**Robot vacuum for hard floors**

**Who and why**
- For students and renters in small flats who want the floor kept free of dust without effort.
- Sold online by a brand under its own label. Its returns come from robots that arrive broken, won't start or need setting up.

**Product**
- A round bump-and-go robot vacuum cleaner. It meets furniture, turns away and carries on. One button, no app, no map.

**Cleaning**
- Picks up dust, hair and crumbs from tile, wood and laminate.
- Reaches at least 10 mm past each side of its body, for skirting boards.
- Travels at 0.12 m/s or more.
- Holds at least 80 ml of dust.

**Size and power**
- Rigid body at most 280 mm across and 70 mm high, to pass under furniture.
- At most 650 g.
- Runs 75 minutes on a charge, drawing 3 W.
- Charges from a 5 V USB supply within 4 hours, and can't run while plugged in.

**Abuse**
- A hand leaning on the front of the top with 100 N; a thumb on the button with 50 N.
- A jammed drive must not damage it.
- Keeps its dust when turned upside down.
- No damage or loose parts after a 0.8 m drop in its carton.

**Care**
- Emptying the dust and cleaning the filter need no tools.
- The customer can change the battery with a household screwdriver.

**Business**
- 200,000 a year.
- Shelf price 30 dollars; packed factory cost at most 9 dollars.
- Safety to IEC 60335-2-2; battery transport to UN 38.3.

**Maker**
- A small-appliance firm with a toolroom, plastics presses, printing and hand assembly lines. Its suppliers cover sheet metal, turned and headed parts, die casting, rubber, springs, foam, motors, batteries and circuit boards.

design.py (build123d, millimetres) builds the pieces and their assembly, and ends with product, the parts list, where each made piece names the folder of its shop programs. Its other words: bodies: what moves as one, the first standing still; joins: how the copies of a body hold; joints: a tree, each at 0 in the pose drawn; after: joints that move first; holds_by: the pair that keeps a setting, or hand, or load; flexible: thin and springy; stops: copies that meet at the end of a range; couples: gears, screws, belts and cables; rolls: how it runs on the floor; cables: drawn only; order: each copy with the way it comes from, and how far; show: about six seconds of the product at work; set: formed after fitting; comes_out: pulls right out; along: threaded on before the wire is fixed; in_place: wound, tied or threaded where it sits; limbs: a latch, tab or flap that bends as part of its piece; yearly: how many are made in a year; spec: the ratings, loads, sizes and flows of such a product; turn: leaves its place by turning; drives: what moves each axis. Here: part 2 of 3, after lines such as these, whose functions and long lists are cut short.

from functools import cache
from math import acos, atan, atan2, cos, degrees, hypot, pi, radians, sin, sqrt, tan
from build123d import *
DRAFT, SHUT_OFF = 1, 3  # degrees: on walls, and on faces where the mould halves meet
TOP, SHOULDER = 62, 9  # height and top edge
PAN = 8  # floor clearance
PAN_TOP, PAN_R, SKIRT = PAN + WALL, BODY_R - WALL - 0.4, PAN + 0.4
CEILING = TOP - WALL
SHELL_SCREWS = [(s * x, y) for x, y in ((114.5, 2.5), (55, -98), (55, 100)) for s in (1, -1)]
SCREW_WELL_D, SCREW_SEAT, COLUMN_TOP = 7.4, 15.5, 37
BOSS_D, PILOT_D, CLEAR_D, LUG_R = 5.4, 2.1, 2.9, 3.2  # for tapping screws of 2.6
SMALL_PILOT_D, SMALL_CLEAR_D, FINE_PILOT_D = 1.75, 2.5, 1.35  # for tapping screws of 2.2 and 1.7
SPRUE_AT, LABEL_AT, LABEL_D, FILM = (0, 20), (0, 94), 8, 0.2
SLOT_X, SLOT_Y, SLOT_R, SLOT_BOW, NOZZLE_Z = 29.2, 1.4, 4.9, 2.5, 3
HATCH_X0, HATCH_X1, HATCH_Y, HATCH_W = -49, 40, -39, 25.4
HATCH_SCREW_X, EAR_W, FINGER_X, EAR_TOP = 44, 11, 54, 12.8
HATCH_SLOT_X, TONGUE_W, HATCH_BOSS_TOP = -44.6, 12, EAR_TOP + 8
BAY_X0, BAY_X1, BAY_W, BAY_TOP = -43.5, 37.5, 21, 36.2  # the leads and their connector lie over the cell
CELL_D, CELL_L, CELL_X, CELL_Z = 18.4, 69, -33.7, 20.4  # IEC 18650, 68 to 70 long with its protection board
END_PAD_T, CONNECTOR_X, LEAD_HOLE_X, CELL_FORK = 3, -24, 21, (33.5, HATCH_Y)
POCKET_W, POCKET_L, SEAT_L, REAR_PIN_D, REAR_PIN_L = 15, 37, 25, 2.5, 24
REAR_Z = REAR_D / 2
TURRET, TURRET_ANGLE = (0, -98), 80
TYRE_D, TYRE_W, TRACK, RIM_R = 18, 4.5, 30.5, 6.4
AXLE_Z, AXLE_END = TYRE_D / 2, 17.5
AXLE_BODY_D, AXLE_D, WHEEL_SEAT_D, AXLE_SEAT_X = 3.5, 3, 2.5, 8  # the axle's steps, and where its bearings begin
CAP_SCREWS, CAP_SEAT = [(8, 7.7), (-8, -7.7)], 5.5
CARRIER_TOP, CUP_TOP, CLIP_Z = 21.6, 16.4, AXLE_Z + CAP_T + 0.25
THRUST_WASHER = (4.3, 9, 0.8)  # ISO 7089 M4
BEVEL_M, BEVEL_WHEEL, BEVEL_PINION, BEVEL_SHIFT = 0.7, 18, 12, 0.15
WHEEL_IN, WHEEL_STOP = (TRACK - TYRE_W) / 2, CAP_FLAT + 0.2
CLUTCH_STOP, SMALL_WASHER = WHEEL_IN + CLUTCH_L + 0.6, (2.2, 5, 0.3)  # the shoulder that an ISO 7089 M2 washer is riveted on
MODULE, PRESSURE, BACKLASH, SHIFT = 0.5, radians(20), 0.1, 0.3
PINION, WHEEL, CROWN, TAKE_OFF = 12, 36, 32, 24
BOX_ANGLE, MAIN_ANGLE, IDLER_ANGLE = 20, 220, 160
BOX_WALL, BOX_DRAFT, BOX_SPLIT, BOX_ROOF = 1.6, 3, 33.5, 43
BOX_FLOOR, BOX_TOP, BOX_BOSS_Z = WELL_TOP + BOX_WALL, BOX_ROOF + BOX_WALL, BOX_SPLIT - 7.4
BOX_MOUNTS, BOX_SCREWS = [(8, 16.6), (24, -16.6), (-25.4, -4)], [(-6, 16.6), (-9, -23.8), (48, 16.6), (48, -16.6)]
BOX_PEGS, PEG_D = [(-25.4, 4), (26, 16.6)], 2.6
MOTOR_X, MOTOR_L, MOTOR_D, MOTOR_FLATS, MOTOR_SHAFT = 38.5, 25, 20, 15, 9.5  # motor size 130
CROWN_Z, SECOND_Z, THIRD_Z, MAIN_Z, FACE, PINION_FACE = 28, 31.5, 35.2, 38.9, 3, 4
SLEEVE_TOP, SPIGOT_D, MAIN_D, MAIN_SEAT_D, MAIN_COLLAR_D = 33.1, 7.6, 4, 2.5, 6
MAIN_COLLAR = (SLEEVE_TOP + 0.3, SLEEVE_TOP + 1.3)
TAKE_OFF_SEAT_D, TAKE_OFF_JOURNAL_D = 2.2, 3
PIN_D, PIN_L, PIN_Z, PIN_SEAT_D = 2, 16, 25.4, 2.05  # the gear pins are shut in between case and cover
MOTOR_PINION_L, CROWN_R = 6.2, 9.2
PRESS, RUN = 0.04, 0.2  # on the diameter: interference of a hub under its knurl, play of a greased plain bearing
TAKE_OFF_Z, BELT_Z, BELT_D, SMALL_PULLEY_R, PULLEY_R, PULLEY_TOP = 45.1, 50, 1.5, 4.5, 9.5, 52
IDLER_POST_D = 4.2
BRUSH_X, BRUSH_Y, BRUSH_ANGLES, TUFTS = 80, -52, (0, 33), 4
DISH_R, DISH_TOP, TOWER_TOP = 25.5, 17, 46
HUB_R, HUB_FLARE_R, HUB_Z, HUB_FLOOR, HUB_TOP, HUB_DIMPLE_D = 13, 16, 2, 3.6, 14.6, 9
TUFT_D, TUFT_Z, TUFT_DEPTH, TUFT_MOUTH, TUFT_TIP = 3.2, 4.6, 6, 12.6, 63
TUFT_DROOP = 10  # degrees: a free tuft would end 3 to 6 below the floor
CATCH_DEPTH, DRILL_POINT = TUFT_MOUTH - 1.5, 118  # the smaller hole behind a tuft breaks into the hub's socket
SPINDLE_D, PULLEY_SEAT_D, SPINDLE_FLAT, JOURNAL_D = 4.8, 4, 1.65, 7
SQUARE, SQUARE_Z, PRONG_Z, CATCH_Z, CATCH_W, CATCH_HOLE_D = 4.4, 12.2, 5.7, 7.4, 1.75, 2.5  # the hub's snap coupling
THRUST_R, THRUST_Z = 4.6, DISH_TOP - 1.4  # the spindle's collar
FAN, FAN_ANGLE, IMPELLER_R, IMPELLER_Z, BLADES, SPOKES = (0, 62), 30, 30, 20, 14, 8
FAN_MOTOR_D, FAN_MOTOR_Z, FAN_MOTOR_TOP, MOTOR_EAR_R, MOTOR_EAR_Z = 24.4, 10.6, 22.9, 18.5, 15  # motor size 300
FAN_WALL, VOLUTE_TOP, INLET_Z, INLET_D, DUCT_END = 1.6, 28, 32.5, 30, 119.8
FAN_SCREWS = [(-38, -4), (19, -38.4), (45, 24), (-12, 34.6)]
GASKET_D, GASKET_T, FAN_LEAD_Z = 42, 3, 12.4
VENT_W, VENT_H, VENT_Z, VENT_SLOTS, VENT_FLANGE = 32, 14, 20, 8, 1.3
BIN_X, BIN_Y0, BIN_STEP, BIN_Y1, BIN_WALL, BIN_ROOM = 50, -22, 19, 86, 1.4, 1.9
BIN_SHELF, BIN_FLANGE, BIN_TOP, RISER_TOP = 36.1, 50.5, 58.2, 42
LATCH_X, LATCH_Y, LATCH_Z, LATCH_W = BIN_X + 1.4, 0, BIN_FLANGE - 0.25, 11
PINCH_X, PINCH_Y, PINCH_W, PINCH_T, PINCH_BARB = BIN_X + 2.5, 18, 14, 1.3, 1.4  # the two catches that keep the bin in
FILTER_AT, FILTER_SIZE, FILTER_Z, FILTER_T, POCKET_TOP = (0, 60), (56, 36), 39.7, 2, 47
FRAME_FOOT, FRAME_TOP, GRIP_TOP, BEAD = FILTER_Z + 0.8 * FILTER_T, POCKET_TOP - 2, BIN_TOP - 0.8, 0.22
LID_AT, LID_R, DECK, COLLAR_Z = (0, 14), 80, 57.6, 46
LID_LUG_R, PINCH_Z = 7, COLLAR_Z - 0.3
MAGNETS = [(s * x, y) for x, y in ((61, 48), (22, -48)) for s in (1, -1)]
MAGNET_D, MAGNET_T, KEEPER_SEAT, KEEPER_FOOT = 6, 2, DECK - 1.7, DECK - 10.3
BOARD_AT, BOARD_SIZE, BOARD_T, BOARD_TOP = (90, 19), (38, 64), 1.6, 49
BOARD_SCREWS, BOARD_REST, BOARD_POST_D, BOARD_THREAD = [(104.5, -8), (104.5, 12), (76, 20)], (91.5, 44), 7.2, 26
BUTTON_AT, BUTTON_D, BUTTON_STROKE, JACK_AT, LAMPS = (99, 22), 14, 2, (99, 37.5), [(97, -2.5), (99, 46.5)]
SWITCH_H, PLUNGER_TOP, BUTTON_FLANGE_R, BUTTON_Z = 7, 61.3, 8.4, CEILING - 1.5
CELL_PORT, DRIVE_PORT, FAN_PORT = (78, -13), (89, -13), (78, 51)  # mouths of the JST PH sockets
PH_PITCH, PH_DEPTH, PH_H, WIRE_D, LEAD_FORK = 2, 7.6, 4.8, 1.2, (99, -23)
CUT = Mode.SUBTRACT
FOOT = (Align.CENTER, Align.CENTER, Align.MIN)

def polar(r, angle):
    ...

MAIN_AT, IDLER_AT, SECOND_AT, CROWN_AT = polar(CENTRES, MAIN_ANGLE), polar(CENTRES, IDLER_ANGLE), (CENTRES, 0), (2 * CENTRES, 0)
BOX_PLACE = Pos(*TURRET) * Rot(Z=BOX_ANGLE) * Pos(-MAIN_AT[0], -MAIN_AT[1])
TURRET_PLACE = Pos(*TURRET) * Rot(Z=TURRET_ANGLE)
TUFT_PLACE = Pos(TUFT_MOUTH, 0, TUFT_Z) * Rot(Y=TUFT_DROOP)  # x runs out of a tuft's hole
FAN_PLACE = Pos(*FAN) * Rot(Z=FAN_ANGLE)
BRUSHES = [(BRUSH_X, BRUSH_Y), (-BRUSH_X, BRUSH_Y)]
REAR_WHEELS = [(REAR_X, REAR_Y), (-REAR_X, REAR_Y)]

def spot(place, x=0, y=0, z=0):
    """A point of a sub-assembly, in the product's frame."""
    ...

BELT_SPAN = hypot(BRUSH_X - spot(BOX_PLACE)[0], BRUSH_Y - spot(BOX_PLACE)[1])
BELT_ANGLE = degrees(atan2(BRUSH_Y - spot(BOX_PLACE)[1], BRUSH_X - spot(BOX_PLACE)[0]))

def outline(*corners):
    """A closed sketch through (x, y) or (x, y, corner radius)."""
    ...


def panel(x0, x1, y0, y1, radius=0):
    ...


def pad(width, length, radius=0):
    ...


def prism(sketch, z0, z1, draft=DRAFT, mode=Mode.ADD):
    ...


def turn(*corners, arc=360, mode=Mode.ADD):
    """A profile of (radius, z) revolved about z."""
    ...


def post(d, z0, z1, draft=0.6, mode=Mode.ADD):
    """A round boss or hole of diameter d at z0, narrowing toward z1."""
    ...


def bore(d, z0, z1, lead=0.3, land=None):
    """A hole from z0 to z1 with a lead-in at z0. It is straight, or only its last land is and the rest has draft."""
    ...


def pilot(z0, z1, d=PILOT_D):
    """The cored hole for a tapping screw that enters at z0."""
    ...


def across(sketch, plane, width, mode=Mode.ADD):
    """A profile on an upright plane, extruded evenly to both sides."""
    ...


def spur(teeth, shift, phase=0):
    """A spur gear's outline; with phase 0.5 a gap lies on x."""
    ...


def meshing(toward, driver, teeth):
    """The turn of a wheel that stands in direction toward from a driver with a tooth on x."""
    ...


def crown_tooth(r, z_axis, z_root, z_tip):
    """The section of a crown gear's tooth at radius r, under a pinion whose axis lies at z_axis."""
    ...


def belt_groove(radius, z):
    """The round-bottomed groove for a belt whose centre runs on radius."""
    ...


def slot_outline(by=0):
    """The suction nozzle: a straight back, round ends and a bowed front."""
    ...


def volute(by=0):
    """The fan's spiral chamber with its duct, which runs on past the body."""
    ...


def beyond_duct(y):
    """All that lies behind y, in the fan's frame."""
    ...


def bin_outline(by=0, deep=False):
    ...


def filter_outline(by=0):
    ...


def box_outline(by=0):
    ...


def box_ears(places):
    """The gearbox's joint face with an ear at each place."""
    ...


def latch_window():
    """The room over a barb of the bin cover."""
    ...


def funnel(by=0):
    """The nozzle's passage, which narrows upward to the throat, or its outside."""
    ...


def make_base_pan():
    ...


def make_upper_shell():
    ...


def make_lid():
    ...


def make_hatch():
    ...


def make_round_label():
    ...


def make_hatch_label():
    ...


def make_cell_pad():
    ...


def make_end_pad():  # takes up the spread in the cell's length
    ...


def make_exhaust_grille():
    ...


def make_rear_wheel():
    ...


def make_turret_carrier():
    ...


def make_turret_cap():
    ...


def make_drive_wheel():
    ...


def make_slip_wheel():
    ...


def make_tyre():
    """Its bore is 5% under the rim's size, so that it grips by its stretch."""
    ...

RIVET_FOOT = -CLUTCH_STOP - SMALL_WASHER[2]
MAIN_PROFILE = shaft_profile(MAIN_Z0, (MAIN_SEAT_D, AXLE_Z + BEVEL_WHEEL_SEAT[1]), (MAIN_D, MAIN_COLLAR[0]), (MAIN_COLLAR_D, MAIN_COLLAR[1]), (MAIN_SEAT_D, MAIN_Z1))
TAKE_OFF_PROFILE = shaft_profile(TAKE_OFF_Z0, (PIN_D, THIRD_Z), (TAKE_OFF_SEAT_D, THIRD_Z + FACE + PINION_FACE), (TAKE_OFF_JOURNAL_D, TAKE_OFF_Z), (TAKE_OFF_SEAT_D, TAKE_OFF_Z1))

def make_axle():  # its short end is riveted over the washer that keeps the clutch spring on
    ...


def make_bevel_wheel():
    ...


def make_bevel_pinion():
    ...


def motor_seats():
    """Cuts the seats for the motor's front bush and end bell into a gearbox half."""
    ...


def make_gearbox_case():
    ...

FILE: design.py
def make_gearbox_cover():
    with BuildPart() as cover:
        prism(box_outline(BOX_WALL), BOX_SPLIT, BOX_TOP, BOX_DRAFT)
        prism(box_ears(BOX_SCREWS + BOX_PEGS), BOX_SPLIT, BOX_SPLIT + BOX_WALL, 0)
        prism(box_outline(), BOX_SPLIT, BOX_ROOF, BOX_DRAFT, CUT)
        prism(panel(MOTOR_X - 1.5, MOTOR_X, -11.5, 11.5), BOX_ROOF, BOX_SPLIT, 0.6)
        for x in (MOTOR_X + 5, MOTOR_X + MOTOR_L - 6):
            prism(panel(x, x + 1.1, -11.5, 11.5), BOX_ROOF, BOX_SPLIT + MOTOR_FLATS / 2)
        motor_seats()
        with Locations(*BOX_SCREWS):
            post(CLEAR_D, BOX_SPLIT, BOX_SPLIT + BOX_WALL, 0, CUT)
        # Two pegs set the cover's bearings over those of the case
        with Locations(*BOX_PEGS):
            turn((0, BOX_SPLIT), (PEG_D / 2, BOX_SPLIT), (PEG_D / 2, BOX_SPLIT - 1.8), (PEG_D / 2 - 0.4, BOX_SPLIT - 2.4), (0, BOX_SPLIT - 2.4))
        for at, low in ((SECOND_AT, SECOND_Z + FACE + PINION_FACE + 0.2), (CROWN_AT, THIRD_Z)):
            with Locations(at):
                post(4.6, BOX_ROOF, low)
                bore(PIN_SEAT_D, low, PIN_Z + PIN_L + 0.3, land=2.4)
        for at, d, low, high in (((0, 0), TAKE_OFF_JOURNAL_D, THIRD_Z + FACE + PINION_FACE + 0.3, TAKE_OFF_Z - 0.4), (MAIN_AT, MAIN_SEAT_D, MAIN_Z + FACE + 0.6, BOX_TOP)):
            with Locations(at):
                post(d + 2.6, low, high, 0)
                bore(d + RUN, low, high)
        with Locations(IDLER_AT):
            post(7, BOX_TOP, TAKE_OFF_Z - 0.1, 0)
            post(IDLER_POST_D + 0.06, BOX_TOP, PULLEY_TOP + 0.2)
            pilot(PULLEY_TOP + 0.2, BOX_TOP, SMALL_PILOT_D)
    return cover.part


def gear_wheel(hub_d):
    """A 36-tooth wheel on z = 0, its web thinned from below between hub and rim."""
    extrude(spur(WHEEL, -SHIFT, 0.5), FACE)
    turn((hub_d / 2, 0), (6.9, 0), (6.8, FACE - 1.5), (hub_d / 2 + 0.1, FACE - 1.5), mode=CUT)


def compound_gear(bore_d):
    with BuildPart() as gear:
        gear_wheel(4.4)
        prism(spur(PINION, SHIFT), FACE, FACE + PINION_FACE, 0)
        bore(bore_d, 0, FACE + PINION_FACE, 0.2)
    return gear.part


def make_second_gear():
    return compound_gear(PIN_D + RUN)


def make_third_gear():
    return compound_gear(TAKE_OFF_SEAT_D - PRESS)


def make_main_gear():
    low = MAIN_COLLAR[1] - MAIN_Z
    with BuildPart() as gear:
        gear_wheel(4.4)
        turn((0, low), (2.1, low), (2.2, 0), (0, 0))
        bore(MAIN_SEAT_D - PRESS, FACE, low, 0.2)
    return gear.part


def make_crown_gear():
    axis, pitch = BOX_SPLIT - CROWN_Z, MODULE * CROWN / 2
    root, tip, top = axis - 3.85, axis - 2.72, THIRD_Z - 0.2 - CROWN_Z
    with BuildPart() as gear:
        turn((0, 0), (2.3, 0), (2.3, 0.3), (CROWN_R, 0.3), (CROWN_R, root), (0, root))
        tooth = loft([crown_tooth(r, axis, root - 0.05, tip) for r in (pitch - 0.2, pitch + 0.4, pitch + 1)], mode=Mode.PRIVATE)
        with PolarLocations(0, CROWN, 180 / CROWN):
            add(tooth)
        prism(spur(PINION, SHIFT), root, top, 0)
        bore(PIN_D + RUN, 0, top, 0.2)
    return gear.part


def make_motor_pinion():  # pressed on until it is flush with the shaft's end
    with BuildPart() as gear:
        extrude(spur(PINION, SHIFT), MOTOR_PINION_L)
        bore(PIN_D - PRESS, MOTOR_PINION_L, 0, 0.2)
    return gear.part


def pulley_gear(bore_d, cored=False):
    with BuildPart() as gear:
        extrude(spur(TAKE_OFF, 0), FACE)
        post(2 * SMALL_PULLEY_R + 1.4, FACE, PULLEY_TOP - TAKE_OFF_Z, 0)
        belt_groove(SMALL_PULLEY_R, BELT_Z - TAKE_OFF_Z)
        if cored:
            turn((2.2, 0), (4.4, 0), (4.3, 1.8), (2.3, 1.8), mode=CUT)
        bore(bore_d, 0, PULLEY_TOP - TAKE_OFF_Z, 0.2)
    return gear.part


def make_take_off_gear():
    return pulley_gear(TAKE_OFF_SEAT_D - PRESS, cored=True)


def make_idler_gear():
    return pulley_gear(IDLER_POST_D + 0.06 + RUN)


def make_main_shaft():
    with BuildPart() as shaft:
        turn(*MAIN_PROFILE)
    return shaft.part


def make_take_off_shaft():
    with BuildPart() as shaft:
        turn(*TAKE_OFF_PROFILE)
    return shaft.part


# ---------------------------------------------------------------- side brushes

def flat_shaft(d, flat):
    with BuildSketch() as sketch:
        Circle(d / 2)
        add(panel(flat, d, -d, d), mode=CUT)
    return sketch.sketch


def make_brush_spindle():  # runs greased in its tower at 160 rpm
    seat, end, r, face = TOWER_TOP + 0.3, PULLEY_TOP - 0.2, SPINDLE_D / 2, SQUARE / 2
    with BuildPart() as spindle:
        turn((0, HUB_TOP), (3.2, HUB_TOP), (3.3, THRUST_Z - 0.1), (THRUST_R, THRUST_Z), (THRUST_R, DISH_TOP - 0.2), (JOURNAL_D / 2, DISH_TOP - 0.2), (JOURNAL_D / 2, DISH_TOP + 1.4),
             (r + 0.26, DISH_TOP + 2.8), (r, seat - 2.9), (r, seat), (0, seat))
        # A square drives the hub, and two barbed prongs keep it on
        prism(pad(SQUARE, SQUARE), HUB_TOP, SQUARE_Z, 0)
        with PolarLocations(0, 2):
            prism(panel(face - 1.1, face, -0.96, 0.96), SQUARE_Z, PRONG_Z, 0.55)
            across(outline((face - 0.2, CATCH_Z), (face + 0.45, CATCH_Z - 0.35), (face + 0.45, CATCH_Z - 0.6), (face - 0.2, PRONG_Z)), Plane.XZ, CATCH_W)
        post(2.1, SQUARE_Z, DISH_TOP + 12, 0.55, CUT)
        prism(flat_shaft(PULLEY_SEAT_D, SPINDLE_FLAT), seat, end, 0.55)
        pilot(end, end - 9.5, FINE_PILOT_D)
    return spindle.part


def make_brush_pulley():  # a flat carries its torque, the screw only keeps it on
    low, half = TOWER_TOP + 0.3 - BELT_Z, PULLEY_TOP - BELT_Z
    with BuildPart() as pulley:
        turn((0, low), (3.5, low), (3.6, -0.7), (7.3, -0.7), (7.4, -half), (PULLEY_R + 1.1, -half), (PULLEY_R + 1.1, half), (7.4, half), (7.3, 0.7), (3.6, 0.7), (3.5, half), (0, half))
        with PolarLocations(0, 4):
            prism(panel(3, 7.8, -0.5, 0.5), 0, half - 0.2)
        belt_groove(PULLEY_R, 0)
        prism(flat_shaft(PULLEY_SEAT_D + 0.12, SPINDLE_FLAT + 0.06), low, half, 0.55, CUT)
    return pulley.part


def hub_blank():
    """The brush hub as it is moulded, with a boss for each tuft and the socket for the spindle."""
    rim, floor = PAN + 1, HUB_FLOOR
    with BuildPart() as cup:
        turn((4.6, floor), (HUB_R - 0.7, floor), (HUB_FLARE_R - 1.6, rim), (HUB_FLARE_R + 1, rim), (HUB_FLARE_R + 1, HUB_TOP), (4.4, HUB_TOP))
        with PolarLocations(0, TUFTS):
            across(outline((-2.7, HUB_Z), (2.7, HUB_Z), (2.5, TUFT_Z + 3.8, 2), (-2.5, TUFT_Z + 3.8, 2)), Plane.YZ.offset(9), 12, CUT)
    with BuildPart() as niche:
        across(outline((-2.3, HUB_Z), (2.3, HUB_Z), (1.9, TUFT_Z + 1.9, 1.7), (-1.9, TUFT_Z + 1.9, 1.7)), Plane.YZ.offset(TUFT_MOUTH + 3), 8)
        prism(panel(TUFT_MOUTH - 0.05, TUFT_MOUTH + 6, -5, 5), HUB_Z, rim, mode=Mode.INTERSECT)
    with BuildPart() as hub:
        turn((0, HUB_Z), (HUB_R + 0.3, HUB_Z, 0.8), (HUB_FLARE_R, rim), (HUB_FLARE_R, HUB_TOP), (0, HUB_TOP))
        add(cup.part, mode=CUT)
        with PolarLocations(0, TUFTS):
            add(niche.part, mode=CUT)
        post(HUB_DIMPLE_D, HUB_Z, HUB_Z + 0.2, 45, CUT)
        prism(pad(SQUARE + 0.24, SQUARE + 0.24), HUB_TOP, floor, 0.55, CUT)
        prism(pad(SQUARE + 0.6, SQUARE + 0.6), HUB_TOP, HUB_TOP - 0.4, 30, CUT)
    return hub.part


def make_brush_hub():
    point = (TUFT_D - CATCH_HOLE_D) / 2 / tan(radians(DRILL_POINT / 2))
    with BuildPart() as hub:
        add(hub_blank())
        # Each tuft's hole is drilled pointing down at the floor; a barb of the spindle springs into the smaller hole behind it
        with PolarLocations(0, TUFTS), Locations(TUFT_PLACE * Rot(Y=90)):
            turn((0, 2), (TUFT_D / 2, 2), (TUFT_D / 2, -TUFT_DEPTH), (CATCH_HOLE_D / 2, -TUFT_DEPTH - point), (CATCH_HOLE_D / 2, -CATCH_DEPTH), (0, -CATCH_DEPTH), mode=CUT)
    return hub.part


def make_tuft():
    """A hank of straight nylon bristles as the floor bends it, drawn as 19 strands."""
    root, neck, strand, fall, spread = TUFT_DEPTH - 0.5, 1.5, 0.22, tan(radians(TUFT_DROOP)), 0.6
    roots = sorted([(0, 0)] + [polar(0.65, 60 * n + 9) for n in range(6)] + [polar(1.27, 30 * n + 24) for n in range(12)])
    with BuildPart() as tuft:
        with Locations(TUFT_PLACE * Pos(X=-root)):
            Cylinder(TUFT_D / 2 + 0.045, root + neck, rotation=(0, 90, 0), align=FOOT)
        for k, (y, z) in enumerate(roots):
            start, end = (TUFT_PLACE * Pos(neck - 0.4, y, z)).position, Vector(TUFT_TIP - 0.7 * (k % 3), spread * (k - len(roots) // 2), strand)
            third = (end - start) / 3
            # A cantilever under a force at its tip: it leaves along the hole and straightens toward the floor
            bend = start + Vector(third.X, third.Y, -fall * third.X)
            with BuildLine() as path:
                Bezier(start, bend, (bend + end) / 2, end)
            with BuildSketch(Plane(start, z_dir=bend - start)):
                Circle(strand)
            sweep(path=path.wire())
    return tuft.part


def make_belt():
    lean = degrees(acos((SMALL_PULLEY_R - PULLEY_R) / BELT_SPAN))
    small = [polar(SMALL_PULLEY_R, a) for a in (lean, 180, -lean)]
    large = [(BELT_SPAN + x, y) for x, y in (polar(PULLEY_R, a) for a in (-lean, 0, lean))]
    with BuildPart() as belt:
        with BuildLine() as path:
            ThreePointArc(*small)
            Line(small[-1], large[0])
            ThreePointArc(*large)
            Line(large[-1], small[0])
        with BuildSketch(Plane(path.wire() @ 0, z_dir=path.wire() % 0)):
            Circle(BELT_D / 2)
        sweep(path=path.wire())
    return belt.part


# ---------------------------------------------------------------- fan and bin

def make_fan_motor_cap():
    r, top = FAN_MOTOR_D / 2, FAN_MOTOR_TOP + 1.4
    with BuildPart() as cap:
        turn((0, MOTOR_EAR_Z), (r + 1.7, MOTOR_EAR_Z), (r + 1.5, top, 1.5), (0, top))
        prism(pad(7, 2 * MOTOR_EAR_R + 6, 2.9), MOTOR_EAR_Z, MOTOR_EAR_Z + FAN_WALL)
        post(FAN_MOTOR_D + 0.5, MOTOR_EAR_Z, FAN_MOTOR_TOP, 1, CUT)
        bore(6.5, FAN_MOTOR_TOP, top)
        with Locations((0, MOTOR_EAR_R), (0, -MOTOR_EAR_R)):
            post(SMALL_CLEAR_D, MOTOR_EAR_Z, MOTOR_EAR_Z + FAN_WALL, 0, CUT)
    return cap.part


def make_motor_pad():
    """Foam that keeps the fan motor up against its cap."""
    with BuildPart() as foam:
        Cylinder(FAN_MOTOR_D / 2 - 3, 1.5 * (FAN_MOTOR_Z - PAN_TOP), align=FOOT)
    return foam.part


def make_impeller():
    low, eye, top = IMPELLER_Z, FAN_MOTOR_TOP + 2.5, INLET_Z - 1.2
    with BuildSketch() as blade:
        with BuildLine():
            curve = ThreePointArc(polar(15, 0), polar(22, -24), polar(IMPELLER_R - 1, -40))
        SlotArc(curve, 1.4)
    with BuildPart() as impeller:
        with PolarLocations(0, BLADES):
            prism(blade.sketch, low, top, 1.2)
        turn((0, low), (IMPELLER_R, low), (IMPELLER_R, VOLUTE_TOP - 0.9), (19.6, top + 0.1), (0, top + 0.1), mode=Mode.INTERSECT)
        turn((0, low), (IMPELLER_R, low), (IMPELLER_R, low + 1.2), (22.6, low + 1.2), (15.6, eye + 1.2), (2.6, eye + 1.2), (2.2, top - 0.5, 0.8), (0, top - 0.5))
        turn((0, low), (22.2, low), (15.2, eye), (0, eye), mode=CUT)
        bore(PIN_D - PRESS, eye, top - 1.5, 0.2)
    return impeller.part


def make_fan_cover():
    plate, top = VOLUTE_TOP + FAN_WALL, INLET_Z + FAN_WALL
    with BuildSketch() as plan:
        add(volute(FAN_WALL))
        with Locations(*FAN_SCREWS):
            Circle(LUG_R)
    with BuildSketch() as lip:
        add(volute(-0.15))
        add(volute(-1.25), mode=CUT)
        add(panel(-60, 20, -20, 36), mode=CUT)
        with Locations(FAN_PLACE.inverse()):
            add(panel(-60, 60, DUCT_END - 4, DUCT_END + 60), mode=CUT)
        with Locations(Rot(Z=-FAN_ANGLE)):
            add(panel(36, 48, -4, 4), mode=CUT)
    with BuildSketch() as spoke:
        with BuildLine():
            curve = ThreePointArc(polar(3.4, 0), polar(10, 42), polar(INLET_D / 2 + 0.6, 62))
        SlotArc(curve, 1.2)
    with BuildPart() as cover:
        prism(plan.sketch, VOLUTE_TOP, plate, 0)
        add(beyond_duct(DUCT_END - 0.2), mode=CUT)
        turn((0, plate), (31.6, plate), (GASKET_D / 2 + 0.4, top), (0, top))
        turn((0, VOLUTE_TOP), (31.2, VOLUTE_TOP), (20.6, INLET_Z), (INLET_D / 2, INLET_Z), (INLET_D / 2, top), (0, top), mode=CUT)
        post(8.4, INLET_Z, top, 0)
        with PolarLocations(0, SPOKES):
            prism(spoke.sketch, INLET_Z, top, 0)
        prism(lip.sketch, VOLUTE_TOP, VOLUTE_TOP - 1.5, 0)
        # The tab that closes the leads' slot and nips them
        with Locations(Rot(Z=-FAN_ANGLE)):
            prism(panel(41.5, 43, -1.95, 1.95), VOLUTE_TOP, FAN_LEAD_Z + WIRE_D / 2 - 0.1, 0.7)
        with Locations(*FAN_SCREWS):
            post(CLEAR_D, VOLUTE_TOP, plate, 0, CUT)
    return cover.part


def make_gasket():  # soft polyurethane foam, squeezed by a third with about 2 N
    with BuildPart() as gasket:
        with BuildSketch():
            Circle(GASKET_D / 2)
            Circle(INLET_D / 2 + 1, mode=CUT)
        extrude(amount=GASKET_T)
    return gasket.part


def make_dust_bin():
    flange, shelf, floor = BIN_FLANGE + BIN_WALL, BIN_SHELF + BIN_WALL, PAN_TOP + BIN_WALL
    flare = (BIN_TOP - BIN_FLANGE) * tan(radians(DRAFT))
    with BuildPart() as bin_:
        prism(bin_outline(), BIN_FLANGE, BIN_SHELF)
        prism(bin_outline(deep=True), BIN_FLANGE, PAN_TOP)
        prism(bin_outline(1.2), BIN_FLANGE, flange, 0)
        prism(bin_outline(0.1), flange, BIN_TOP)
        prism(bin_outline(flare - BIN_WALL), BIN_TOP, shelf, mode=CUT)
        prism(bin_outline(flare - BIN_WALL, deep=True), BIN_TOP, floor, mode=CUT)
        # The nozzle goes down through the pan; inside it narrows to a riser, so that the air is fast and dust can't fall back
        prism(slot_outline(0.1), PAN_TOP, NOZZLE_Z + 0.8, 0.8)
        prism(slot_outline(0.1 - (PAN_TOP - NOZZLE_Z - 0.8) * tan(radians(0.8))), NOZZLE_Z + 0.8, NOZZLE_Z, 25)
        prism(slot_outline(-1.3), floor, NOZZLE_Z + 4.6, mode=CUT)
        add(funnel(BIN_WALL - 0.1))
        add(funnel(), mode=CUT)
        # The filter's pocket, with two beads that its frame snaps under, ribs under the filter and the outlet to the fan
        with Locations(FILTER_AT):
            prism(filter_outline(1.4), shelf, POCKET_TOP, 0.6)
            prism(filter_outline(0.05), POCKET_TOP, FILTER_Z, 0.6, CUT)
            prism(filter_outline(-1.2), FILTER_Z, shelf, mode=CUT)
            with PolarLocations(0, 2):
                y = FILTER_SIZE[1] / 2
                across(outline((y + 0.2, FRAME_TOP - 0.1), (y - BEAD, FRAME_TOP + 0.4), (y - BEAD, FRAME_TOP + 0.7), (y + 0.2, POCKET_TOP - 0.1)), Plane.YZ, 16)
        with Locations(FAN):
            post(INLET_D, shelf, BIN_SHELF, 0, CUT)
        for x in (-6, 6):
            prism(panel(x - 0.5, x + 0.5, FILTER_AT[1] - FILTER_SIZE[1] / 2, FILTER_AT[1] + FILTER_SIZE[1] / 2), shelf, FILTER_Z, 0)
    return bin_.part


def make_bin_cover():
    x, top, tip = LATCH_X, BIN_TOP + BIN_WALL, LATCH_Z - 1.9
    with BuildPart() as latch:
        across(outline((x + 0.1, top), (x + 1.3, top), (x + 1.3, BIN_TOP), (x + 1.15, tip), (x + 0.2, tip), (x - 0.7, LATCH_Z - 0.4), (x - 0.7, LATCH_Z), (x, LATCH_Z)), Plane.XZ, LATCH_W)
        prism(pad(120, LATCH_W), top, tip, SHUT_OFF, Mode.INTERSECT)
    with BuildPart() as catch:  # hooks under the floor of a finger pocket; finger and thumb that grip the bin press it free
        back, foot = PINCH_X + PINCH_T, PINCH_Z - 2.6
        across(outline((PINCH_X, BIN_TOP), (back, BIN_TOP), (back + 0.2, PINCH_Z), (back + PINCH_BARB, PINCH_Z), (back + PINCH_BARB - 0.02, PINCH_Z - 0.4), (PINCH_X + 0.9, foot), (PINCH_X + 0.25, foot)), Plane.XZ, PINCH_W)
        prism(pad(140, PINCH_W), BIN_TOP, foot, SHUT_OFF, Mode.INTERSECT)
    with BuildPart() as cover:
        prism(bin_outline(0.4), BIN_TOP, top, 0)
        prism(panel(-back, back, LATCH_Y - LATCH_W / 2 - 3, PINCH_Y + PINCH_W / 2 + 1.5, 1), BIN_TOP, top, 0)
        prism(bin_outline(-1.35), BIN_TOP, BIN_TOP - 3, 2)
        prism(bin_outline(-2.5), BIN_TOP - 3, BIN_TOP, 1, CUT)
        # A baffle turns the air down before it reaches the filter
        prism(panel(7 - BIN_X, BIN_X - 7, BIN_STEP - 6.6, BIN_STEP - 5.4), BIN_TOP, BIN_TOP - 9, 0.6)
        with Locations((0, LATCH_Y)), PolarLocations(0, 2):
            add(latch.part)
            add(latch_window().moved(Pos(Y=-LATCH_Y)), mode=CUT)
        with Locations((0, PINCH_Y)), PolarLocations(0, 2):
            add(catch.part)
    return cover.part


def make_riser_flap():
    """A silicone cap stretched round the riser's top, its bore 2% small. Its tongue is moulded 2 below the rim and drawn as the air lifts it."""
    back, rim = SLOT_Y + SLOT_R - 0.7, RISER_TOP
    with BuildPart() as flap:
        add(funnel(BIN_WALL + 0.9))
        prism(pad(40, 30), rim - 4, rim + 1, 0, Mode.INTERSECT)
        add(funnel(BIN_WALL - 0.3), mode=CUT)
        across(outline((back + 0.7, rim - 0.6), (back, rim - 0.6), (back, rim), (back - 8.3, rim + 6.2), (back - 8.3, rim + 6.58), (back + 0.7, rim - 0.14)), Plane.YZ, 26.4)
    return flap.part


def make_filter():
    with BuildPart() as felt:
        extrude(filter_outline(-0.1), FILTER_T)
    return felt.part


def make_filter_frame():
    with BuildPart() as frame:
        prism(filter_outline(0.02), FRAME_TOP, FRAME_FOOT, 0.6)
        prism(filter_outline(-1.6), FRAME_TOP, FRAME_FOOT, mode=CUT)
        prism(pad(1.4, FILTER_SIZE[1] - 1), FRAME_TOP, FRAME_FOOT)
        prism(pad(FILTER_SIZE[0] - 1, 1.4), FRAME_TOP, FRAME_FOOT)
        # The grip that pulls it out from under the pocket's beads
        prism(pad(14, 1.4), FRAME_TOP, GRIP_TOP, 0.6)
    return frame.part


# ---------------------------------------------------------------- board and button

def make_board():
    with BuildPart() as board:
        with BuildSketch():
            RectangleRounded(*BOARD_SIZE, 2)
            with Locations(*[(x - BOARD_AT[0], y - BOARD_AT[1]) for x, y in BOARD_SCREWS]):
                Circle(CLEAR_D / 2, mode=CUT)
        extrude(amount=BOARD_T)
    return board.part


def make_button():
    r = BUTTON_D / 2
    with BuildPart() as button:
        turn((0, PLUNGER_TOP), (r - 1.3, PLUNGER_TOP), (r - 1.2, BUTTON_Z), (BUTTON_FLANGE_R, BUTTON_Z), (BUTTON_FLANGE_R, BUTTON_Z + 1.2), (r, BUTTON_Z + 1.2), (r - 0.1, PLUNGER_TOP + 1.5, 0.8), (0, PLUNGER_TOP + 1.5))
        prism(pad(5.2, 4.2, 0.6), PLUNGER_TOP, PLUNGER_TOP - 2.8)
        prism(pad(3 - PRESS, 2 - PRESS), PLUNGER_TOP, PLUNGER_TOP - 2.8, 0, CUT)
    return button.part


# ---------------------------------------------------------------- bought parts

def make_screw(d, length):
    """A pan-head tapping screw with a cross recess; its shank points to -z."""
    head, high = 0.95 * d, 0.83 * d
    with BuildPart() as screw:
        turn((0, -length), (0.1 * d, -length), (d / 2, 0.8 * d - length), (d / 2, 0), (head, 0), (head, 0.58 * high), (0.66 * head, high), (0, high))
        with PolarLocations(0, 2, 0, 180):
            across(outline((-0.5 * d, high), (-0.15 * d, 0.4 * high), (0.15 * d, 0.4 * high), (0.5 * d, high)), Plane.XZ, 0.22 * d, CUT)
    return screw.part


def make_washer(bore_d, d, thick):
    with BuildPart() as washer:
        turn((bore_d / 2, 0), (d / 2, 0), (d / 2, thick), (bore_d / 2, thick))
    return washer.part


def make_wave_washer():
    """The clutch spring at its free height; fitted, it is 0.5 flatter and presses with 10 N."""
    r, thick, free = 4.5, 0.15, 1.1
    with BuildSketch() as bow:
        with BuildLine():
            ThreePointArc((-r, free - thick), (0, 0), (r, free - thick))
            ThreePointArc((-r, free), (0, thick), (r, free))
            for x in (r, -r):
                Line((x, free - thick), (x, free))
        make_face()
    with BuildPart() as washer:
        across(bow.sketch, Plane.XZ, 2 * r + 1)
        add(make_washer(AXLE_D + 0.2, 2 * r - 0.02, free), mode=Mode.INTERSECT)
    return washer.part


def make_pin(d, length, edge=0.2):
    with BuildPart() as pin:
        Cylinder(d / 2, length, align=FOOT)
        chamfer(pin.edges().filter_by(GeomType.CIRCLE), edge)
    return pin.part


def make_drive_motor():
    """The can of a 130 motor: front face on z = 0, flats square to x, two solder tags behind."""
    with BuildPart() as motor:
        with BuildSketch():
            Circle(MOTOR_D / 2)
            Rectangle(MOTOR_FLATS, MOTOR_D, mode=Mode.INTERSECT)
        extrude(amount=-MOTOR_L)
        post(6, 0, 1.6, 0)
        post(10, -MOTOR_L, -MOTOR_L - 2.4, 0)
        with Locations((0, 3), (0, -3)):
            prism(pad(2, 0.4), -MOTOR_L - 2.4, -MOTOR_L - 5, 0)
        post(PIN_D + 0.04, 1.6, 1 - MOTOR_L, 0, CUT)
        post(13, -2, 5 - MOTOR_L, 0, CUT)
    return motor.part


def make_drive_rotor():  # the knurl under the pinion is left plain
    with BuildPart() as rotor:
        post(PIN_D, MOTOR_SHAFT, 1.1 - MOTOR_L, 0)
        post(12.4, -2.1, 5.1 - MOTOR_L, 0)
    return rotor.part


def make_fan_motor():
    """The can of a 300 motor, on z = 0, with its lead terminals toward x."""
    high = FAN_MOTOR_TOP - FAN_MOTOR_Z
    with BuildPart() as motor:
        post(FAN_MOTOR_D, 0, high, 0)
        post(6.4, high, high + 1.2, 0)
        prism(panel(11, 14, -2.6, 2.6), 0.6, 3, 0)
        post(PIN_D + 0.04, high + 1.2, 0.6, 0, CUT)
        post(18, 2, high - 1.2, 0, CUT)
    return motor.part


def make_fan_rotor():  # the knurl under the impeller is left plain
    with BuildPart() as rotor:
        post(PIN_D, 0.7, INLET_Z - 2.7 - FAN_MOTOR_Z, 0)
        post(17.4, 2.1, FAN_MOTOR_TOP - FAN_MOTOR_Z - 1.3, 0)
    return rotor.part


def make_capacitor():
    """A ceramic disc whose legs reach down to the motor's tags."""
    with BuildPart() as capacitor:
        with Locations((0, 0, 5.5)):
            Cylinder(2.8, 1.8, rotation=(0, 90, 0))
        with Locations((0, 2.55), (0, -2.55)):
            prism(pad(0.5, 0.5), -1, 5.5, 0)
    return capacitor.part


def make_switch():
    """A two-pole changeover; its six pins, in two rows, go through the board."""
    with BuildPart() as switch:
        prism(pad(7, 7), 0, SWITCH_H, 0)
        prism(pad(4.1, 3.1), 1, SWITCH_H - 1, 0, CUT)
        prism(pad(3.1, 2.1), 1, SWITCH_H, 0, CUT)
    return switch.part


def make_plunger():
    with BuildPart() as plunger:
        prism(pad(4, 3), 1 + BUTTON_STROKE, SWITCH_H - 1, 0)
        prism(pad(3, 2), SWITCH_H - 1, PLUNGER_TOP - BOARD_TOP, 0)
    return plunger.part


def make_jack():
    with BuildPart() as jack:
        prism(pad(7, 7, 0.8), 0, 11, 0)
        turn((0.65, 2), (2, 2), (2, 11), (0, 11), (0, 10), (0.65, 9.6), mode=CUT)  # takes a 3.5 x 1.35 barrel plug
    return jack.part


def make_lamp():
    with BuildPart() as lamp:
        turn((0, 0), (2, 0), (2, 8.6), (1.5, 8.6), (1.5, TOP - BOARD_TOP, 1.4), (0, TOP - BOARD_TOP))
    return lamp.part


def make_socket(ways):
    """A side-entry JST PH header on z = 0, its mouth at y = 0 and facing -y."""
    half = (ways + 1) * PH_PITCH / 2
    with BuildPart() as socket:
        prism(panel(-half, half, 0, PH_DEPTH), 0, PH_H, 0)
        prism(panel(0.55 - half, half - 0.55, 0, 4.8), 0.6, PH_H - 0.6, 0, CUT)
        prism(panel(-0.7, 0.7, 0, 4.8), 0.6, PH_H, 0, CUT)
    return socket.part


def make_plug(ways):
    """The JST PH housing in that header, with its key."""
    half = (ways + 1) * PH_PITCH / 2
    with BuildPart() as plug:
        prism(panel(0.54 - half, half - 0.54, 0, 4.8), 0.59, PH_H - 0.59, 0)
        prism(panel(-0.6, 0.6, 0, 4.8), 1, PH_H - 0.1, 0)
        prism(panel(-half, half, -2, 0), 0.3, PH_H, 0)
    return plug.part


def make_cell_socket():
    """The three-way socket on the end of the board's flying lead; it lies as a header does, its mouth at y = 0."""
    half = 2 * PH_PITCH
    with BuildPart() as socket:
        prism(panel(-half - 0.6, half + 0.6, 0, 10), -0.5, PH_H + 0.9, 0)
        prism(panel(0.55 - half, half - 0.55, 0, 4.8), 0.6, PH_H - 0.6, 0, CUT)
        prism(panel(-0.7, 0.7, 0, 4.8), 0.6, PH_H, 0, CUT)
    return socket.part


# ---------------------------------------------------------------- assembly

UPSIDE_DOWN = Rot(X=180)
AXLE_PLACE = TURRET_PLACE * Pos(Z=AXLE_Z) * Rot(Y=90)
MOTOR_PLACE = BOX_PLACE * Pos(MOTOR_X, 0, BOX_SPLIT) * Rot(Y=-90)
PORTS = [Pos(*CELL_PORT, BOARD_TOP), Pos(*DRIVE_PORT, BOARD_TOP), Pos(*FAN_PORT, BOARD_TOP) * Rot(Z=180)]
CELL_PLUG_PLACE = Pos(CONNECTOR_X, HATCH_Y, CELL_Z + CELL_D / 2 + 0.5) * Rot(Z=-90)
BRUSH_PLACES = [Pos(*at) * Rot(Z=angle) for at, angle in zip(BRUSHES, BRUSH_ANGLES)]

if __name__ == "__main__":
    screw, small_screw, long_screw, cap_screw = make_screw(2.6, 8), make_screw(2.2, 6.5), make_screw(2.6, 30), make_screw(1.7, 8)
    small_washer, tyre, tuft, belt, lamp = make_washer(*SMALL_WASHER), make_tyre(), make_tuft(), make_belt(), make_lamp()
    rear_wheel, rear_pin, gear_pin, magnet = make_rear_wheel(), make_pin(REAR_PIN_D, REAR_PIN_L, 0.25), make_pin(PIN_D, PIN_L), make_pin(MAGNET_D, MAGNET_T)
    spindle, pulley, hub, socket, plug, wide_plug = make_brush_spindle(), make_brush_pulley(), make_brush_hub(), make_socket(2), make_plug(2), make_plug(3)
    assembly = Compound(children=[
        Location() * make_base_pan(),  # Base pan-1
        Location() * make_upper_shell(),  # Upper shell-1
        Pos(*LID_AT) * make_lid(),  # Lid-1
        *[Pos(*at, CEILING - MAGNET_T) * magnet for at in MAGNETS],  # Lid magnet
        *[Pos(*at, KEEPER_SEAT) * screw for at in MAGNETS],  # Keeper screw
        *[Pos(*at, SCREW_SEAT) * UPSIDE_DOWN * long_screw for at in SHELL_SCREWS],  # Shell screw
        Pos(0, DUCT_END, VENT_Z) * Rot(X=-90) * make_exhaust_grille(),  # Exhaust grille-1
        Pos(*LABEL_AT, PAN - FILM) * make_round_label(),  # Round label-1
        Pos(0, HATCH_Y) * make_hatch(),  # Battery hatch-1
        Pos(HATCH_SLOT_X + 1, HATCH_Y - 1, PAN - FILM) * make_hatch_label(),  # Hatch label-1
        Pos(HATCH_SCREW_X, HATCH_Y, EAR_TOP - 1.6) * UPSIDE_DOWN * screw,  # Hatch screw-1
        Pos(CELL_X + CELL_L / 2, HATCH_Y, PAN_TOP) * make_cell_pad(),  # Cell pad-1
        Pos(BAY_X1 - (CELL_Z - PAN_TOP) * tan(radians(DRAFT)), HATCH_Y, CELL_Z) * Rot(Y=-90 - DRAFT) * make_end_pad(),  # End pad-1
        Pos(CELL_X, HATCH_Y, CELL_Z) * Rot(Y=90) * make_pin(CELL_D, CELL_L, 0.6),  # Cell-1
        CELL_PLUG_PLACE * make_cell_socket(),  # Cell socket-1
        CELL_PLUG_PLACE * wide_plug,  # Cell plug-1
        *[Pos(*at, REAR_Z) * Rot(Y=90) * rear_wheel for at in REAR_WHEELS],  # Rear wheel
        *[Pos(x - REAR_PIN_L / 2, y, REAR_Z) * Rot(Y=90) * rear_pin for x, y in REAR_WHEELS],  # Rear pin
        TURRET_PLACE * make_turret_carrier(),  # Turret carrier-1
        TURRET_PLACE * make_turret_cap(),  # Turret cap-1
        *[TURRET_PLACE * Pos(*at, CAP_SEAT) * UPSIDE_DOWN * cap_screw for at in CAP_SCREWS],  # Cap screw
        Pos(*TURRET, CARRIER_TOP) * make_washer(*THRUST_WASHER),  # Thrust washer-1
        AXLE_PLACE * make_axle(),  # Axle-1
        AXLE_PLACE * make_bevel_pinion(),  # Bevel pinion-1
        AXLE_PLACE * Pos(Z=WHEEL_IN) * make_drive_wheel(),  # Drive wheel-1
        AXLE_PLACE * UPSIDE_DOWN * Pos(Z=WHEEL_IN) * make_slip_wheel(),  # Slip wheel-1
        *[AXLE_PLACE * side * Pos(Z=WHEEL_IN) * tyre for side in (Location(), UPSIDE_DOWN)],  # Tyre
        AXLE_PLACE * Pos(Z=-CLUTCH_STOP) * Rot(Z=90) * make_wave_washer(),  # Wave washer-1
        AXLE_PLACE * Pos(Z=RIVET_FOOT) * small_washer,  # Clutch washer-1
        TURRET_PLACE * Pos(Z=AXLE_Z) * make_bevel_wheel(),  # Bevel wheel-1
        Pos(*TURRET) * make_main_shaft(),  # Main shaft-1
        BOX_PLACE * make_gearbox_case(),  # Gearbox case-1
        BOX_PLACE * make_gearbox_cover(),  # Gearbox cover-1

        *[BOX_PLACE * Pos(*at, BOX_SPLIT + BOX_WALL) * screw for at in BOX_SCREWS],  # Gearbox screw
        *[BOX_PLACE * Pos(*at, BOX_SPLIT) * screw for at in BOX_MOUNTS],  # Mount screw
        *[BOX_PLACE * Pos(*at, PIN_Z) * gear_pin for at in (SECOND_AT, CROWN_AT)],  # Gear pin
        BOX_PLACE * Pos(*MAIN_AT, MAIN_Z) * Rot(Z=meshing(MAIN_ANGLE, PINION, WHEEL) - 180 / WHEEL) * make_main_gear(),  # Main gear-1
        BOX_PLACE * Pos(Z=THIRD_Z) * make_third_gear(),  # Third gear-1
        BOX_PLACE * Pos(*SECOND_AT, SECOND_Z) * make_second_gear(),  # Second gear-1
        BOX_PLACE * Pos(*CROWN_AT, CROWN_Z) * make_crown_gear(),  # Crown gear-1
        MOTOR_PLACE * Pos(Z=MOTOR_SHAFT) * UPSIDE_DOWN * make_motor_pinion(),  # Motor pinion-1
        MOTOR_PLACE * make_drive_motor(),  # Drive motor-1
        MOTOR_PLACE * make_drive_rotor(),  # Drive rotor-1
        BOX_PLACE * Pos(MOTOR_X + MOTOR_L + 4, 0, BOX_SPLIT) * make_capacitor(),  # Motor capacitor-1
        BOX_PLACE * make_take_off_shaft(),  # Take-off shaft-1
        BOX_PLACE * Pos(Z=TAKE_OFF_Z) * make_take_off_gear(),  # Take-off gear-1
        BOX_PLACE * Pos(*IDLER_AT, TAKE_OFF_Z) * Rot(Z=meshing(IDLER_ANGLE, TAKE_OFF, TAKE_OFF)) * make_idler_gear(),  # Idler gear-1
        BOX_PLACE * Pos(*IDLER_AT, PULLEY_TOP + 0.2) * make_washer(2.7, 6, 0.5),  # Idler washer-1
        BOX_PLACE * Pos(*IDLER_AT, PULLEY_TOP + 0.7) * small_screw,  # Idler screw-1
        *[Pos(*spot(BOX_PLACE, *at, BELT_Z)) * Rot(Z=angle) * belt for at, angle in (((0, 0), BELT_ANGLE), (IDLER_AT, 180 - BELT_ANGLE))],  # Belt
        *[place * spindle for place in BRUSH_PLACES],  # Brush spindle
        *[place * Pos(Z=BELT_Z) * pulley for place in BRUSH_PLACES],  # Brush pulley
        *[place * Pos(Z=PULLEY_TOP) * small_washer for place in BRUSH_PLACES],  # Pulley washer
        *[place * Pos(Z=PULLEY_TOP + 0.3) * cap_screw for place in BRUSH_PLACES],  # Pulley screw
        *[place * hub for place in BRUSH_PLACES],  # Brush hub
        *[place * Rot(Z=360 * k / TUFTS) * tuft for place in BRUSH_PLACES for k in range(TUFTS)],  # Bristle tuft
        Pos(*FAN, PAN_TOP) * make_motor_pad(),  # Motor pad-1
        Pos(*FAN, FAN_MOTOR_Z) * make_fan_motor(),  # Fan motor-1
        Pos(*FAN, FAN_MOTOR_Z) * make_fan_rotor(),  # Fan rotor-1
        Pos(*FAN) * make_fan_motor_cap(),  # Fan motor cap-1
        *[Pos(FAN[0], FAN[1] + s * MOTOR_EAR_R, MOTOR_EAR_Z + FAN_WALL) * small_screw for s in (1, -1)],  # Motor cap screw
        Pos(*FAN) * make_impeller(),  # Impeller-1
        FAN_PLACE * make_fan_cover(),  # Fan cover-1
        *[FAN_PLACE * Pos(*at, VOLUTE_TOP + FAN_WALL) * screw for at in FAN_SCREWS],  # Fan cover screw
        Pos(*FAN, INLET_Z + FAN_WALL) * make_gasket(),  # Inlet gasket-1
        Location() * make_dust_bin(),  # Dust bin-1
        Location() * make_bin_cover(),  # Bin cover-1
        Location() * make_riser_flap(),  # Riser flap-1
        Pos(*FILTER_AT, FILTER_Z) * make_filter(),  # Filter-1
        Pos(*FILTER_AT) * make_filter_frame(),  # Filter frame-1
        Pos(*BOARD_AT, BOARD_TOP - BOARD_T) * make_board(),  # Board-1
        *[Pos(*at, BOARD_TOP) * long_screw for at in BOARD_SCREWS],  # Board screw
        Pos(*BUTTON_AT, BOARD_TOP) * make_switch(),  # Switch-1
        Pos(*BUTTON_AT, BOARD_TOP) * make_plunger(),  # Switch plunger-1
        Pos(*BUTTON_AT) * make_button(),  # Button-1
        Pos(*JACK_AT, BOARD_TOP) * make_jack(),  # Charging jack-1
        Pos(*LAMPS[0], BOARD_TOP) * lamp,  # Run lamp-1
        Pos(*LAMPS[1], BOARD_TOP) * lamp,  # Charge lamp-1
        PORTS[0] * make_socket(3),  # Supply socket-1
        PORTS[0] * wide_plug,  # Supply plug-1
        *[port * socket for port in PORTS[1:]],  # Motor socket
        *[port * plug for port in PORTS[1:]],  # Motor plug
    ])


def moulded(folder, material, finish):
    return {"folder": folder, "material": material, "finish": finish}


def each(name, count):
    return [f"{name}-{k + 1}" for k in range(count)]


def hinge(name, on, at, axis=(0, 0, 1), **more):
    return {"name": name, "type": "hinge", "on": on, "moves": name, "at": list(at), "axis": list(axis), **more}


def put(*copies, way=(0, 0, 1), travel=60):
    return {"put": list(copies), "from": list(way), "travel": travel}


def direction(place):
    return [round(v, 6) for v in place.z_axis.direction]


BLACK, GLOSS, GREY, WHITE = "#26272a plastic", "#161618 plastic", "#45474b plastic", "white plastic"
DRIVE_MOTOR = "brushed DC motor size 130, 3.7 V 1.5 W, 8000 rpm, 1 mN m, knurled shaft"
FAN_MOTOR = "brushed DC motor size 300, 3.7 V 1.6 W, 10000 rpm, 1 mN m, knurled shaft"
PUSH_SWITCH = "latching push switch 7 x 7, two-pole changeover, 6 pins, 30 V 0.1 A, with its own spring"
BELOW, AXLE_WAY, MOTOR_WAY = (0, 0, -1), direction(AXLE_PLACE), direction(MOTOR_PLACE)
AXLE_BACK, AXLE_AT = [-v for v in AXLE_WAY], (*TURRET, AXLE_Z)
SWING, LEG = 180 - TURRET_ANGLE, 1080
PINCH_ANGLE = 6.5
LEG_MM = radians(LEG) * BEVEL_WHEEL / BEVEL_PINION * TYRE_D / 2


def lead(finishes, ends, *between):
    """Wires side by side. Each end has a point and a direction for each wire; between them: a point, a direction and the step from wire to wire."""
    middle = len(finishes) / 2 - 0.5
    return [{"d": WIRE_D, "finish": finish, "through": [["frame", *ends[0][k]], *[["frame", [p + (k - middle) * q for p, q in zip(at, side)], way] for at, way, side in between], ["frame", *ends[1][k]]]}
            for k, finish in enumerate(finishes)]


def at_plug(port, ways, y=-2):
    inward = [round(v, 6) for v in port.y_axis.direction]
    return [(spot(port, (k - (ways - 1) / 2) * PH_PITCH, y, PH_H / 2), inward) for k in range(ways)]


RED_BLACK, CELL_WIRES = ["red rubber", "black rubber"], ["red rubber", "black rubber", "white rubber"]
MOTOR_BACK = [-v for v in MOTOR_WAY]

product = {
    "name": "Robot vacuum cleaner, bump-and-go",
    "yearly": 200000,
    "pieces": {
        "Base pan": moulded("base_pan", "ABS", BLACK),
        "Upper shell": moulded("upper_shell", "ABS", BLACK),
        "Lid": moulded("lid", "ABS", GLOSS),
        "Exhaust grille": moulded("exhaust_grille", "ABS", GREY),
        "Battery hatch": moulded("hatch", "ABS", "#333438 plastic"),
        "Round label": {"folder": "round_label", "material": "PET", "finish": WHITE},
        "Hatch label": {"folder": "hatch_label", "material": "PET", "finish": WHITE},
        "Cell pad": {"folder": "cell_pad", "material": "foam", "finish": "black foam"},
        "End pad": {"folder": "end_pad", "material": "foam", "finish": "black foam"},
        "Rear wheel": moulded("rear_wheel", "PP", GREY),
        "Turret carrier": moulded("turret_carrier", "acetal (POM)", GLOSS),
        "Turret cap": moulded("turret_cap", "ABS", "#333438 plastic"),
        "Axle": {"folder": "axle", "material": "cold-heading steel C10C", "finish": "nickel steel", "set": True},
        "Bevel pinion": moulded("bevel_pinion", "PA6", WHITE),
        "Bevel wheel": moulded("bevel_wheel", "acetal (POM)", WHITE),
        "Drive wheel": moulded("drive_wheel", "acetal (POM)", GLOSS),
        "Slip wheel": moulded("slip_wheel", "acetal (POM)", GLOSS),
        "Tyre": moulded("tyre", "rubber NR", "dark grey rubber"),
        "Main shaft": {"folder": "main_shaft", "material": "cold-heading steel C10C", "finish": "nickel steel"},
        "Take-off shaft": {"folder": "take_off_shaft", "material": "cold-heading steel C10C", "finish": "nickel steel"},
        "Gearbox case": moulded("gearbox_case", "acetal (POM)", BLACK),
        "Gearbox cover": moulded("gearbox_cover", "acetal (POM)", BLACK),
        "Main gear": moulded("main_gear", "acetal (POM)", WHITE),
        "Third gear": moulded("third_gear", "PA6", "#e8dcb4 plastic"),
        "Second gear": moulded("second_gear", "acetal (POM)", WHITE),
        "Crown gear": moulded("crown_gear", "PA6", "#e8dcb4 plastic"),
        "Motor pinion": moulded("motor_pinion", "acetal (POM)", WHITE),
        "Take-off gear": moulded("take_off_gear", "acetal (POM)", WHITE),
        "Idler gear": moulded("idler_gear", "PA6", WHITE),
        "Brush spindle": moulded("brush_spindle", "acetal (POM)", WHITE),
        "Brush pulley": moulded("brush_pulley", "acetal (POM)", WHITE),
        "Brush hub": moulded("brush_hub", "PP", "#2e3033 plastic"),
        "Motor pad": {"folder": "motor_pad", "material": "foam", "finish": "black foam"},
        "Fan motor cap": moulded("fan_motor_cap", "ABS", BLACK),
        "Impeller": moulded("impeller", "PP", "#d9dde0 plastic"),
        "Fan cover": moulded("fan_cover", "ABS", GLOSS),
        "Inlet gasket": {"folder": "gasket", "material": "foam", "finish": "black foam"},
        "Dust bin": moulded("dust_bin", "PP", GREY),
        "Bin cover": moulded("bin_cover", "PP", GREY),
        "Filter": {"folder": "filter", "material": "felt", "finish": "white felt"},
        "Filter frame": moulded("filter_frame", "PP", GREY),
        "Board": {"folder": "board", "material": "FR4", "finish": "green plastic"},
        "Button": moulded("button", "ABS", "#9a9da2 plastic"),
        **{name: {"bought": "TAPPING 2.6x30"} for name in ("Shell screw", "Board screw")},
        **{name: {"bought": "TAPPING 1.7x8"} for name in ("Cap screw", "Pulley screw")},
        **{name: {"bought": "ISO7089 M2"} for name in ("Pulley washer", "Clutch washer")},
        **{name: {"bought": "TAPPING 2.6x8"} for name in ("Keeper screw", "Hatch screw", "Gearbox screw", "Mount screw", "Fan cover screw")},
        **{name: {"bought": "TAPPING 2.2x6.5"} for name in ("Idler screw", "Motor cap screw")},
        "Idler washer": {"bought": "ISO7089 M2.5"},
        "Thrust washer": {"bought": "ISO7089 M4"},
        "Wave washer": {"bought": "curved spring washer 3.2 x 9 x 0.15, free height 1.1, 20 N/mm", "material": "spring steel", "finish": "steel", "grams": 0.07, "flexible": True},
        "Rear pin": {"bought": "ISO2338 2.5x24"},
        "Gear pin": {"bought": "ISO2338 2x16"},
        "Lid magnet": {"bought": "MAGNET 6x2"},
        "Belt": {"bought": "round silicone belt 1.5 mm, 59 inside, fitted with 10% of stretch", "material": "silicone", "finish": "#d8d8d8 rubber", "grams": 0.4},
        "Riser flap": {"bought": "silicone flap cap, moulded to order, tongue 0.3 mm", "material": "silicone", "finish": "#d8d8d8 rubber", "grams": 0.5, "flexible": True},
        "Bristle tuft": {"bought": "nylon bristle filament 0.25 mm, cut hank", "material": "PA6", "finish": GLOSS, "grams": 0.3, "flexible": True},
        "Drive motor": {"bought": DRIVE_MOTOR, "material": "steel DC01", "finish": "zinc steel", "grams": 12},
        "Drive rotor": {"bought": DRIVE_MOTOR, "material": "steel C45", "finish": "steel", "grams": 6},
        "Fan motor": {"bought": FAN_MOTOR, "material": "steel DC01", "finish": "zinc steel", "grams": 15},
        "Fan rotor": {"bought": FAN_MOTOR, "material": "steel C45", "finish": "steel", "grams": 7},
        "Motor capacitor": {"bought": "ceramic suppression capacitor 100 nF 50 V", "finish": "#d2782c plastic", "grams": 0.2},
        "Cell": {"bought": "lithium-ion battery 18650, 3.7 V 1.2 Ah, with protection circuit, NTC thermistor and lead", "finish": "#2a6fd0 plastic", "grams": 36},
        "Cell socket": {"bought": "in-line wire socket for a JST PHR-3 plug, pitch 2, 3 way, 2 A", "material": "PA6", "finish": WHITE, "grams": 0.5},
        **{name: {"bought": "JST PHR-3 plug, 2 A", "material": "PA6", "finish": WHITE, "grams": 0.2} for name in ("Cell plug", "Supply plug")},
        "Supply socket": {"bought": "JST S3B-PH-K socket, 2 A", "material": "PA6", "finish": WHITE, "grams": 0.3},
        "Motor socket": {"bought": "JST S2B-PH-K socket, 2 A", "material": "PA6", "finish": WHITE, "grams": 0.2},
        "Motor plug": {"bought": "JST PHR-2 plug, 2 A", "material": "PA6", "finish": WHITE, "grams": 0.1},
        "Switch": {"bought": PUSH_SWITCH, "finish": GREY, "grams": 0.6},
        "Switch plunger": {"bought": PUSH_SWITCH, "finish": WHITE, "grams": 0.1},
        "Charging jack": {"bought": "DC jack 3.5 x 1.35, upright, with break contact, 5 V 1 A", "finish": GLOSS, "grams": 0.8},
        "Run lamp": {"bought": "LED 3 mm green on a spacer", "finish": "green plastic", "grams": 0.2},
        "Charge lamp": {"bought": "LED 3 mm red on a spacer", "finish": "red plastic", "grams": 0.2},
    },
    "bodies": {
        "frame": ["Base pan-1"],
        "main shaft": ["Main shaft-1", "Main gear-1", "Bevel wheel-1"],
        "turret": ["Turret carrier-1", "Turret cap-1", *each("Cap screw", 2)],
        "drive axle": ["Axle-1", "Bevel pinion-1", "Drive wheel-1", "Tyre-1", "Wave washer-1", "Clutch washer-1"],
        "slip wheel": ["Slip wheel-1", "Tyre-2"],
        "take-off": ["Take-off shaft-1", "Third gear-1", "Take-off gear-1"],
        "second gear": ["Second gear-1"],
        "crown gear": ["Crown gear-1"],
        "drive rotor": ["Drive rotor-1", "Motor pinion-1"],
        "idler": ["Idler gear-1"],
        "right brush": ["Brush spindle-1", "Brush pulley-1", "Pulley washer-1", "Pulley screw-1", "Brush hub-1", *each("Bristle tuft", 8)[:4]],
        "left brush": ["Brush spindle-2", "Brush pulley-2", "Pulley washer-2", "Pulley screw-2", "Brush hub-2", *each("Bristle tuft", 8)[4:]],
        "right wheel": ["Rear wheel-1"],
        "left wheel": ["Rear wheel-2"],
        "fan": ["Fan rotor-1", "Impeller-1"],
        "button": ["Switch plunger-1", "Button-1"],
        "lid": ["Lid-1", *each("Lid magnet", 4)],
        "bin": ["Dust bin-1", "Bin cover-1", "Filter-1", "Filter frame-1", "Riser flap-1"],
    },
    "joins": [
        # Gears, drive wheel and impeller sit on knurls; the tyres are stretched over a ridge; the shell keeps the button on
        *[[gear, shaft, "press"] for gear, shaft in (
            ("Main gear-1", "Main shaft-1"), ("Bevel wheel-1", "Main shaft-1"), ("Third gear-1", "Take-off shaft-1"), ("Take-off gear-1", "Take-off shaft-1"),
            ("Bevel pinion-1", "Axle-1"), ("Drive wheel-1", "Axle-1"), ("Motor pinion-1", "Drive rotor-1"), ("Impeller-1", "Fan rotor-1"),
            ("Tyre-1", "Drive wheel-1"), ("Tyre-2", "Slip wheel-1"), ("Button-1", "Switch plunger-1"))],
        ["Axle-1", "Clutch washer-1", "stake"],
        ["Riser flap-1", "Dust bin-1", "press"],  # it grips the riser by its stretch
        *[[f"Brush hub-{k}", f"Brush spindle-{k}", "snap"] for k in (1, 2)],
        # Each tuft is a folded hank that a wire staple anchors in its hole
        *[[tuft, f"Brush hub-{k // TUFTS + 1}", "press"] for k, tuft in enumerate(each("Bristle tuft", 8))],
        *[[pin, "Base pan-1", "snap"] for pin in each("Rear pin", 2)],
        *[[magnet, "Lid-1", "glue"] for magnet in each("Lid magnet", 4)],
        ["Turret cap-1", "Turret carrier-1", "snap"], ["Bin cover-1", "Dust bin-1", "snap"], ["Filter frame-1", "Dust bin-1", "snap"],
        ["Round label-1", "Base pan-1", "glue"], ["Hatch label-1", "Battery hatch-1", "glue"], ["Cell pad-1", "Battery hatch-1", "glue"], ["Inlet gasket-1", "Fan cover-1", "glue"],
        ["Motor pad-1", "Base pan-1", "glue"], ["End pad-1", "Base pan-1", "glue"],
        ["Motor capacitor-1", "Drive motor-1", "solder"],
        *[[part, "Board-1", "solder"] for part in ("Switch-1", "Charging jack-1", "Run lamp-1", "Charge lamp-1", "Supply socket-1", *each("Motor socket", 2))],
        # The plugs hold by their friction locks
        *[[plug, socket, "press"] for plug, socket in (("Cell plug-1", "Cell socket-1"), ("Supply plug-1", "Supply socket-1"), *zip(each("Motor plug", 2), each("Motor socket", 2)))],
    ],
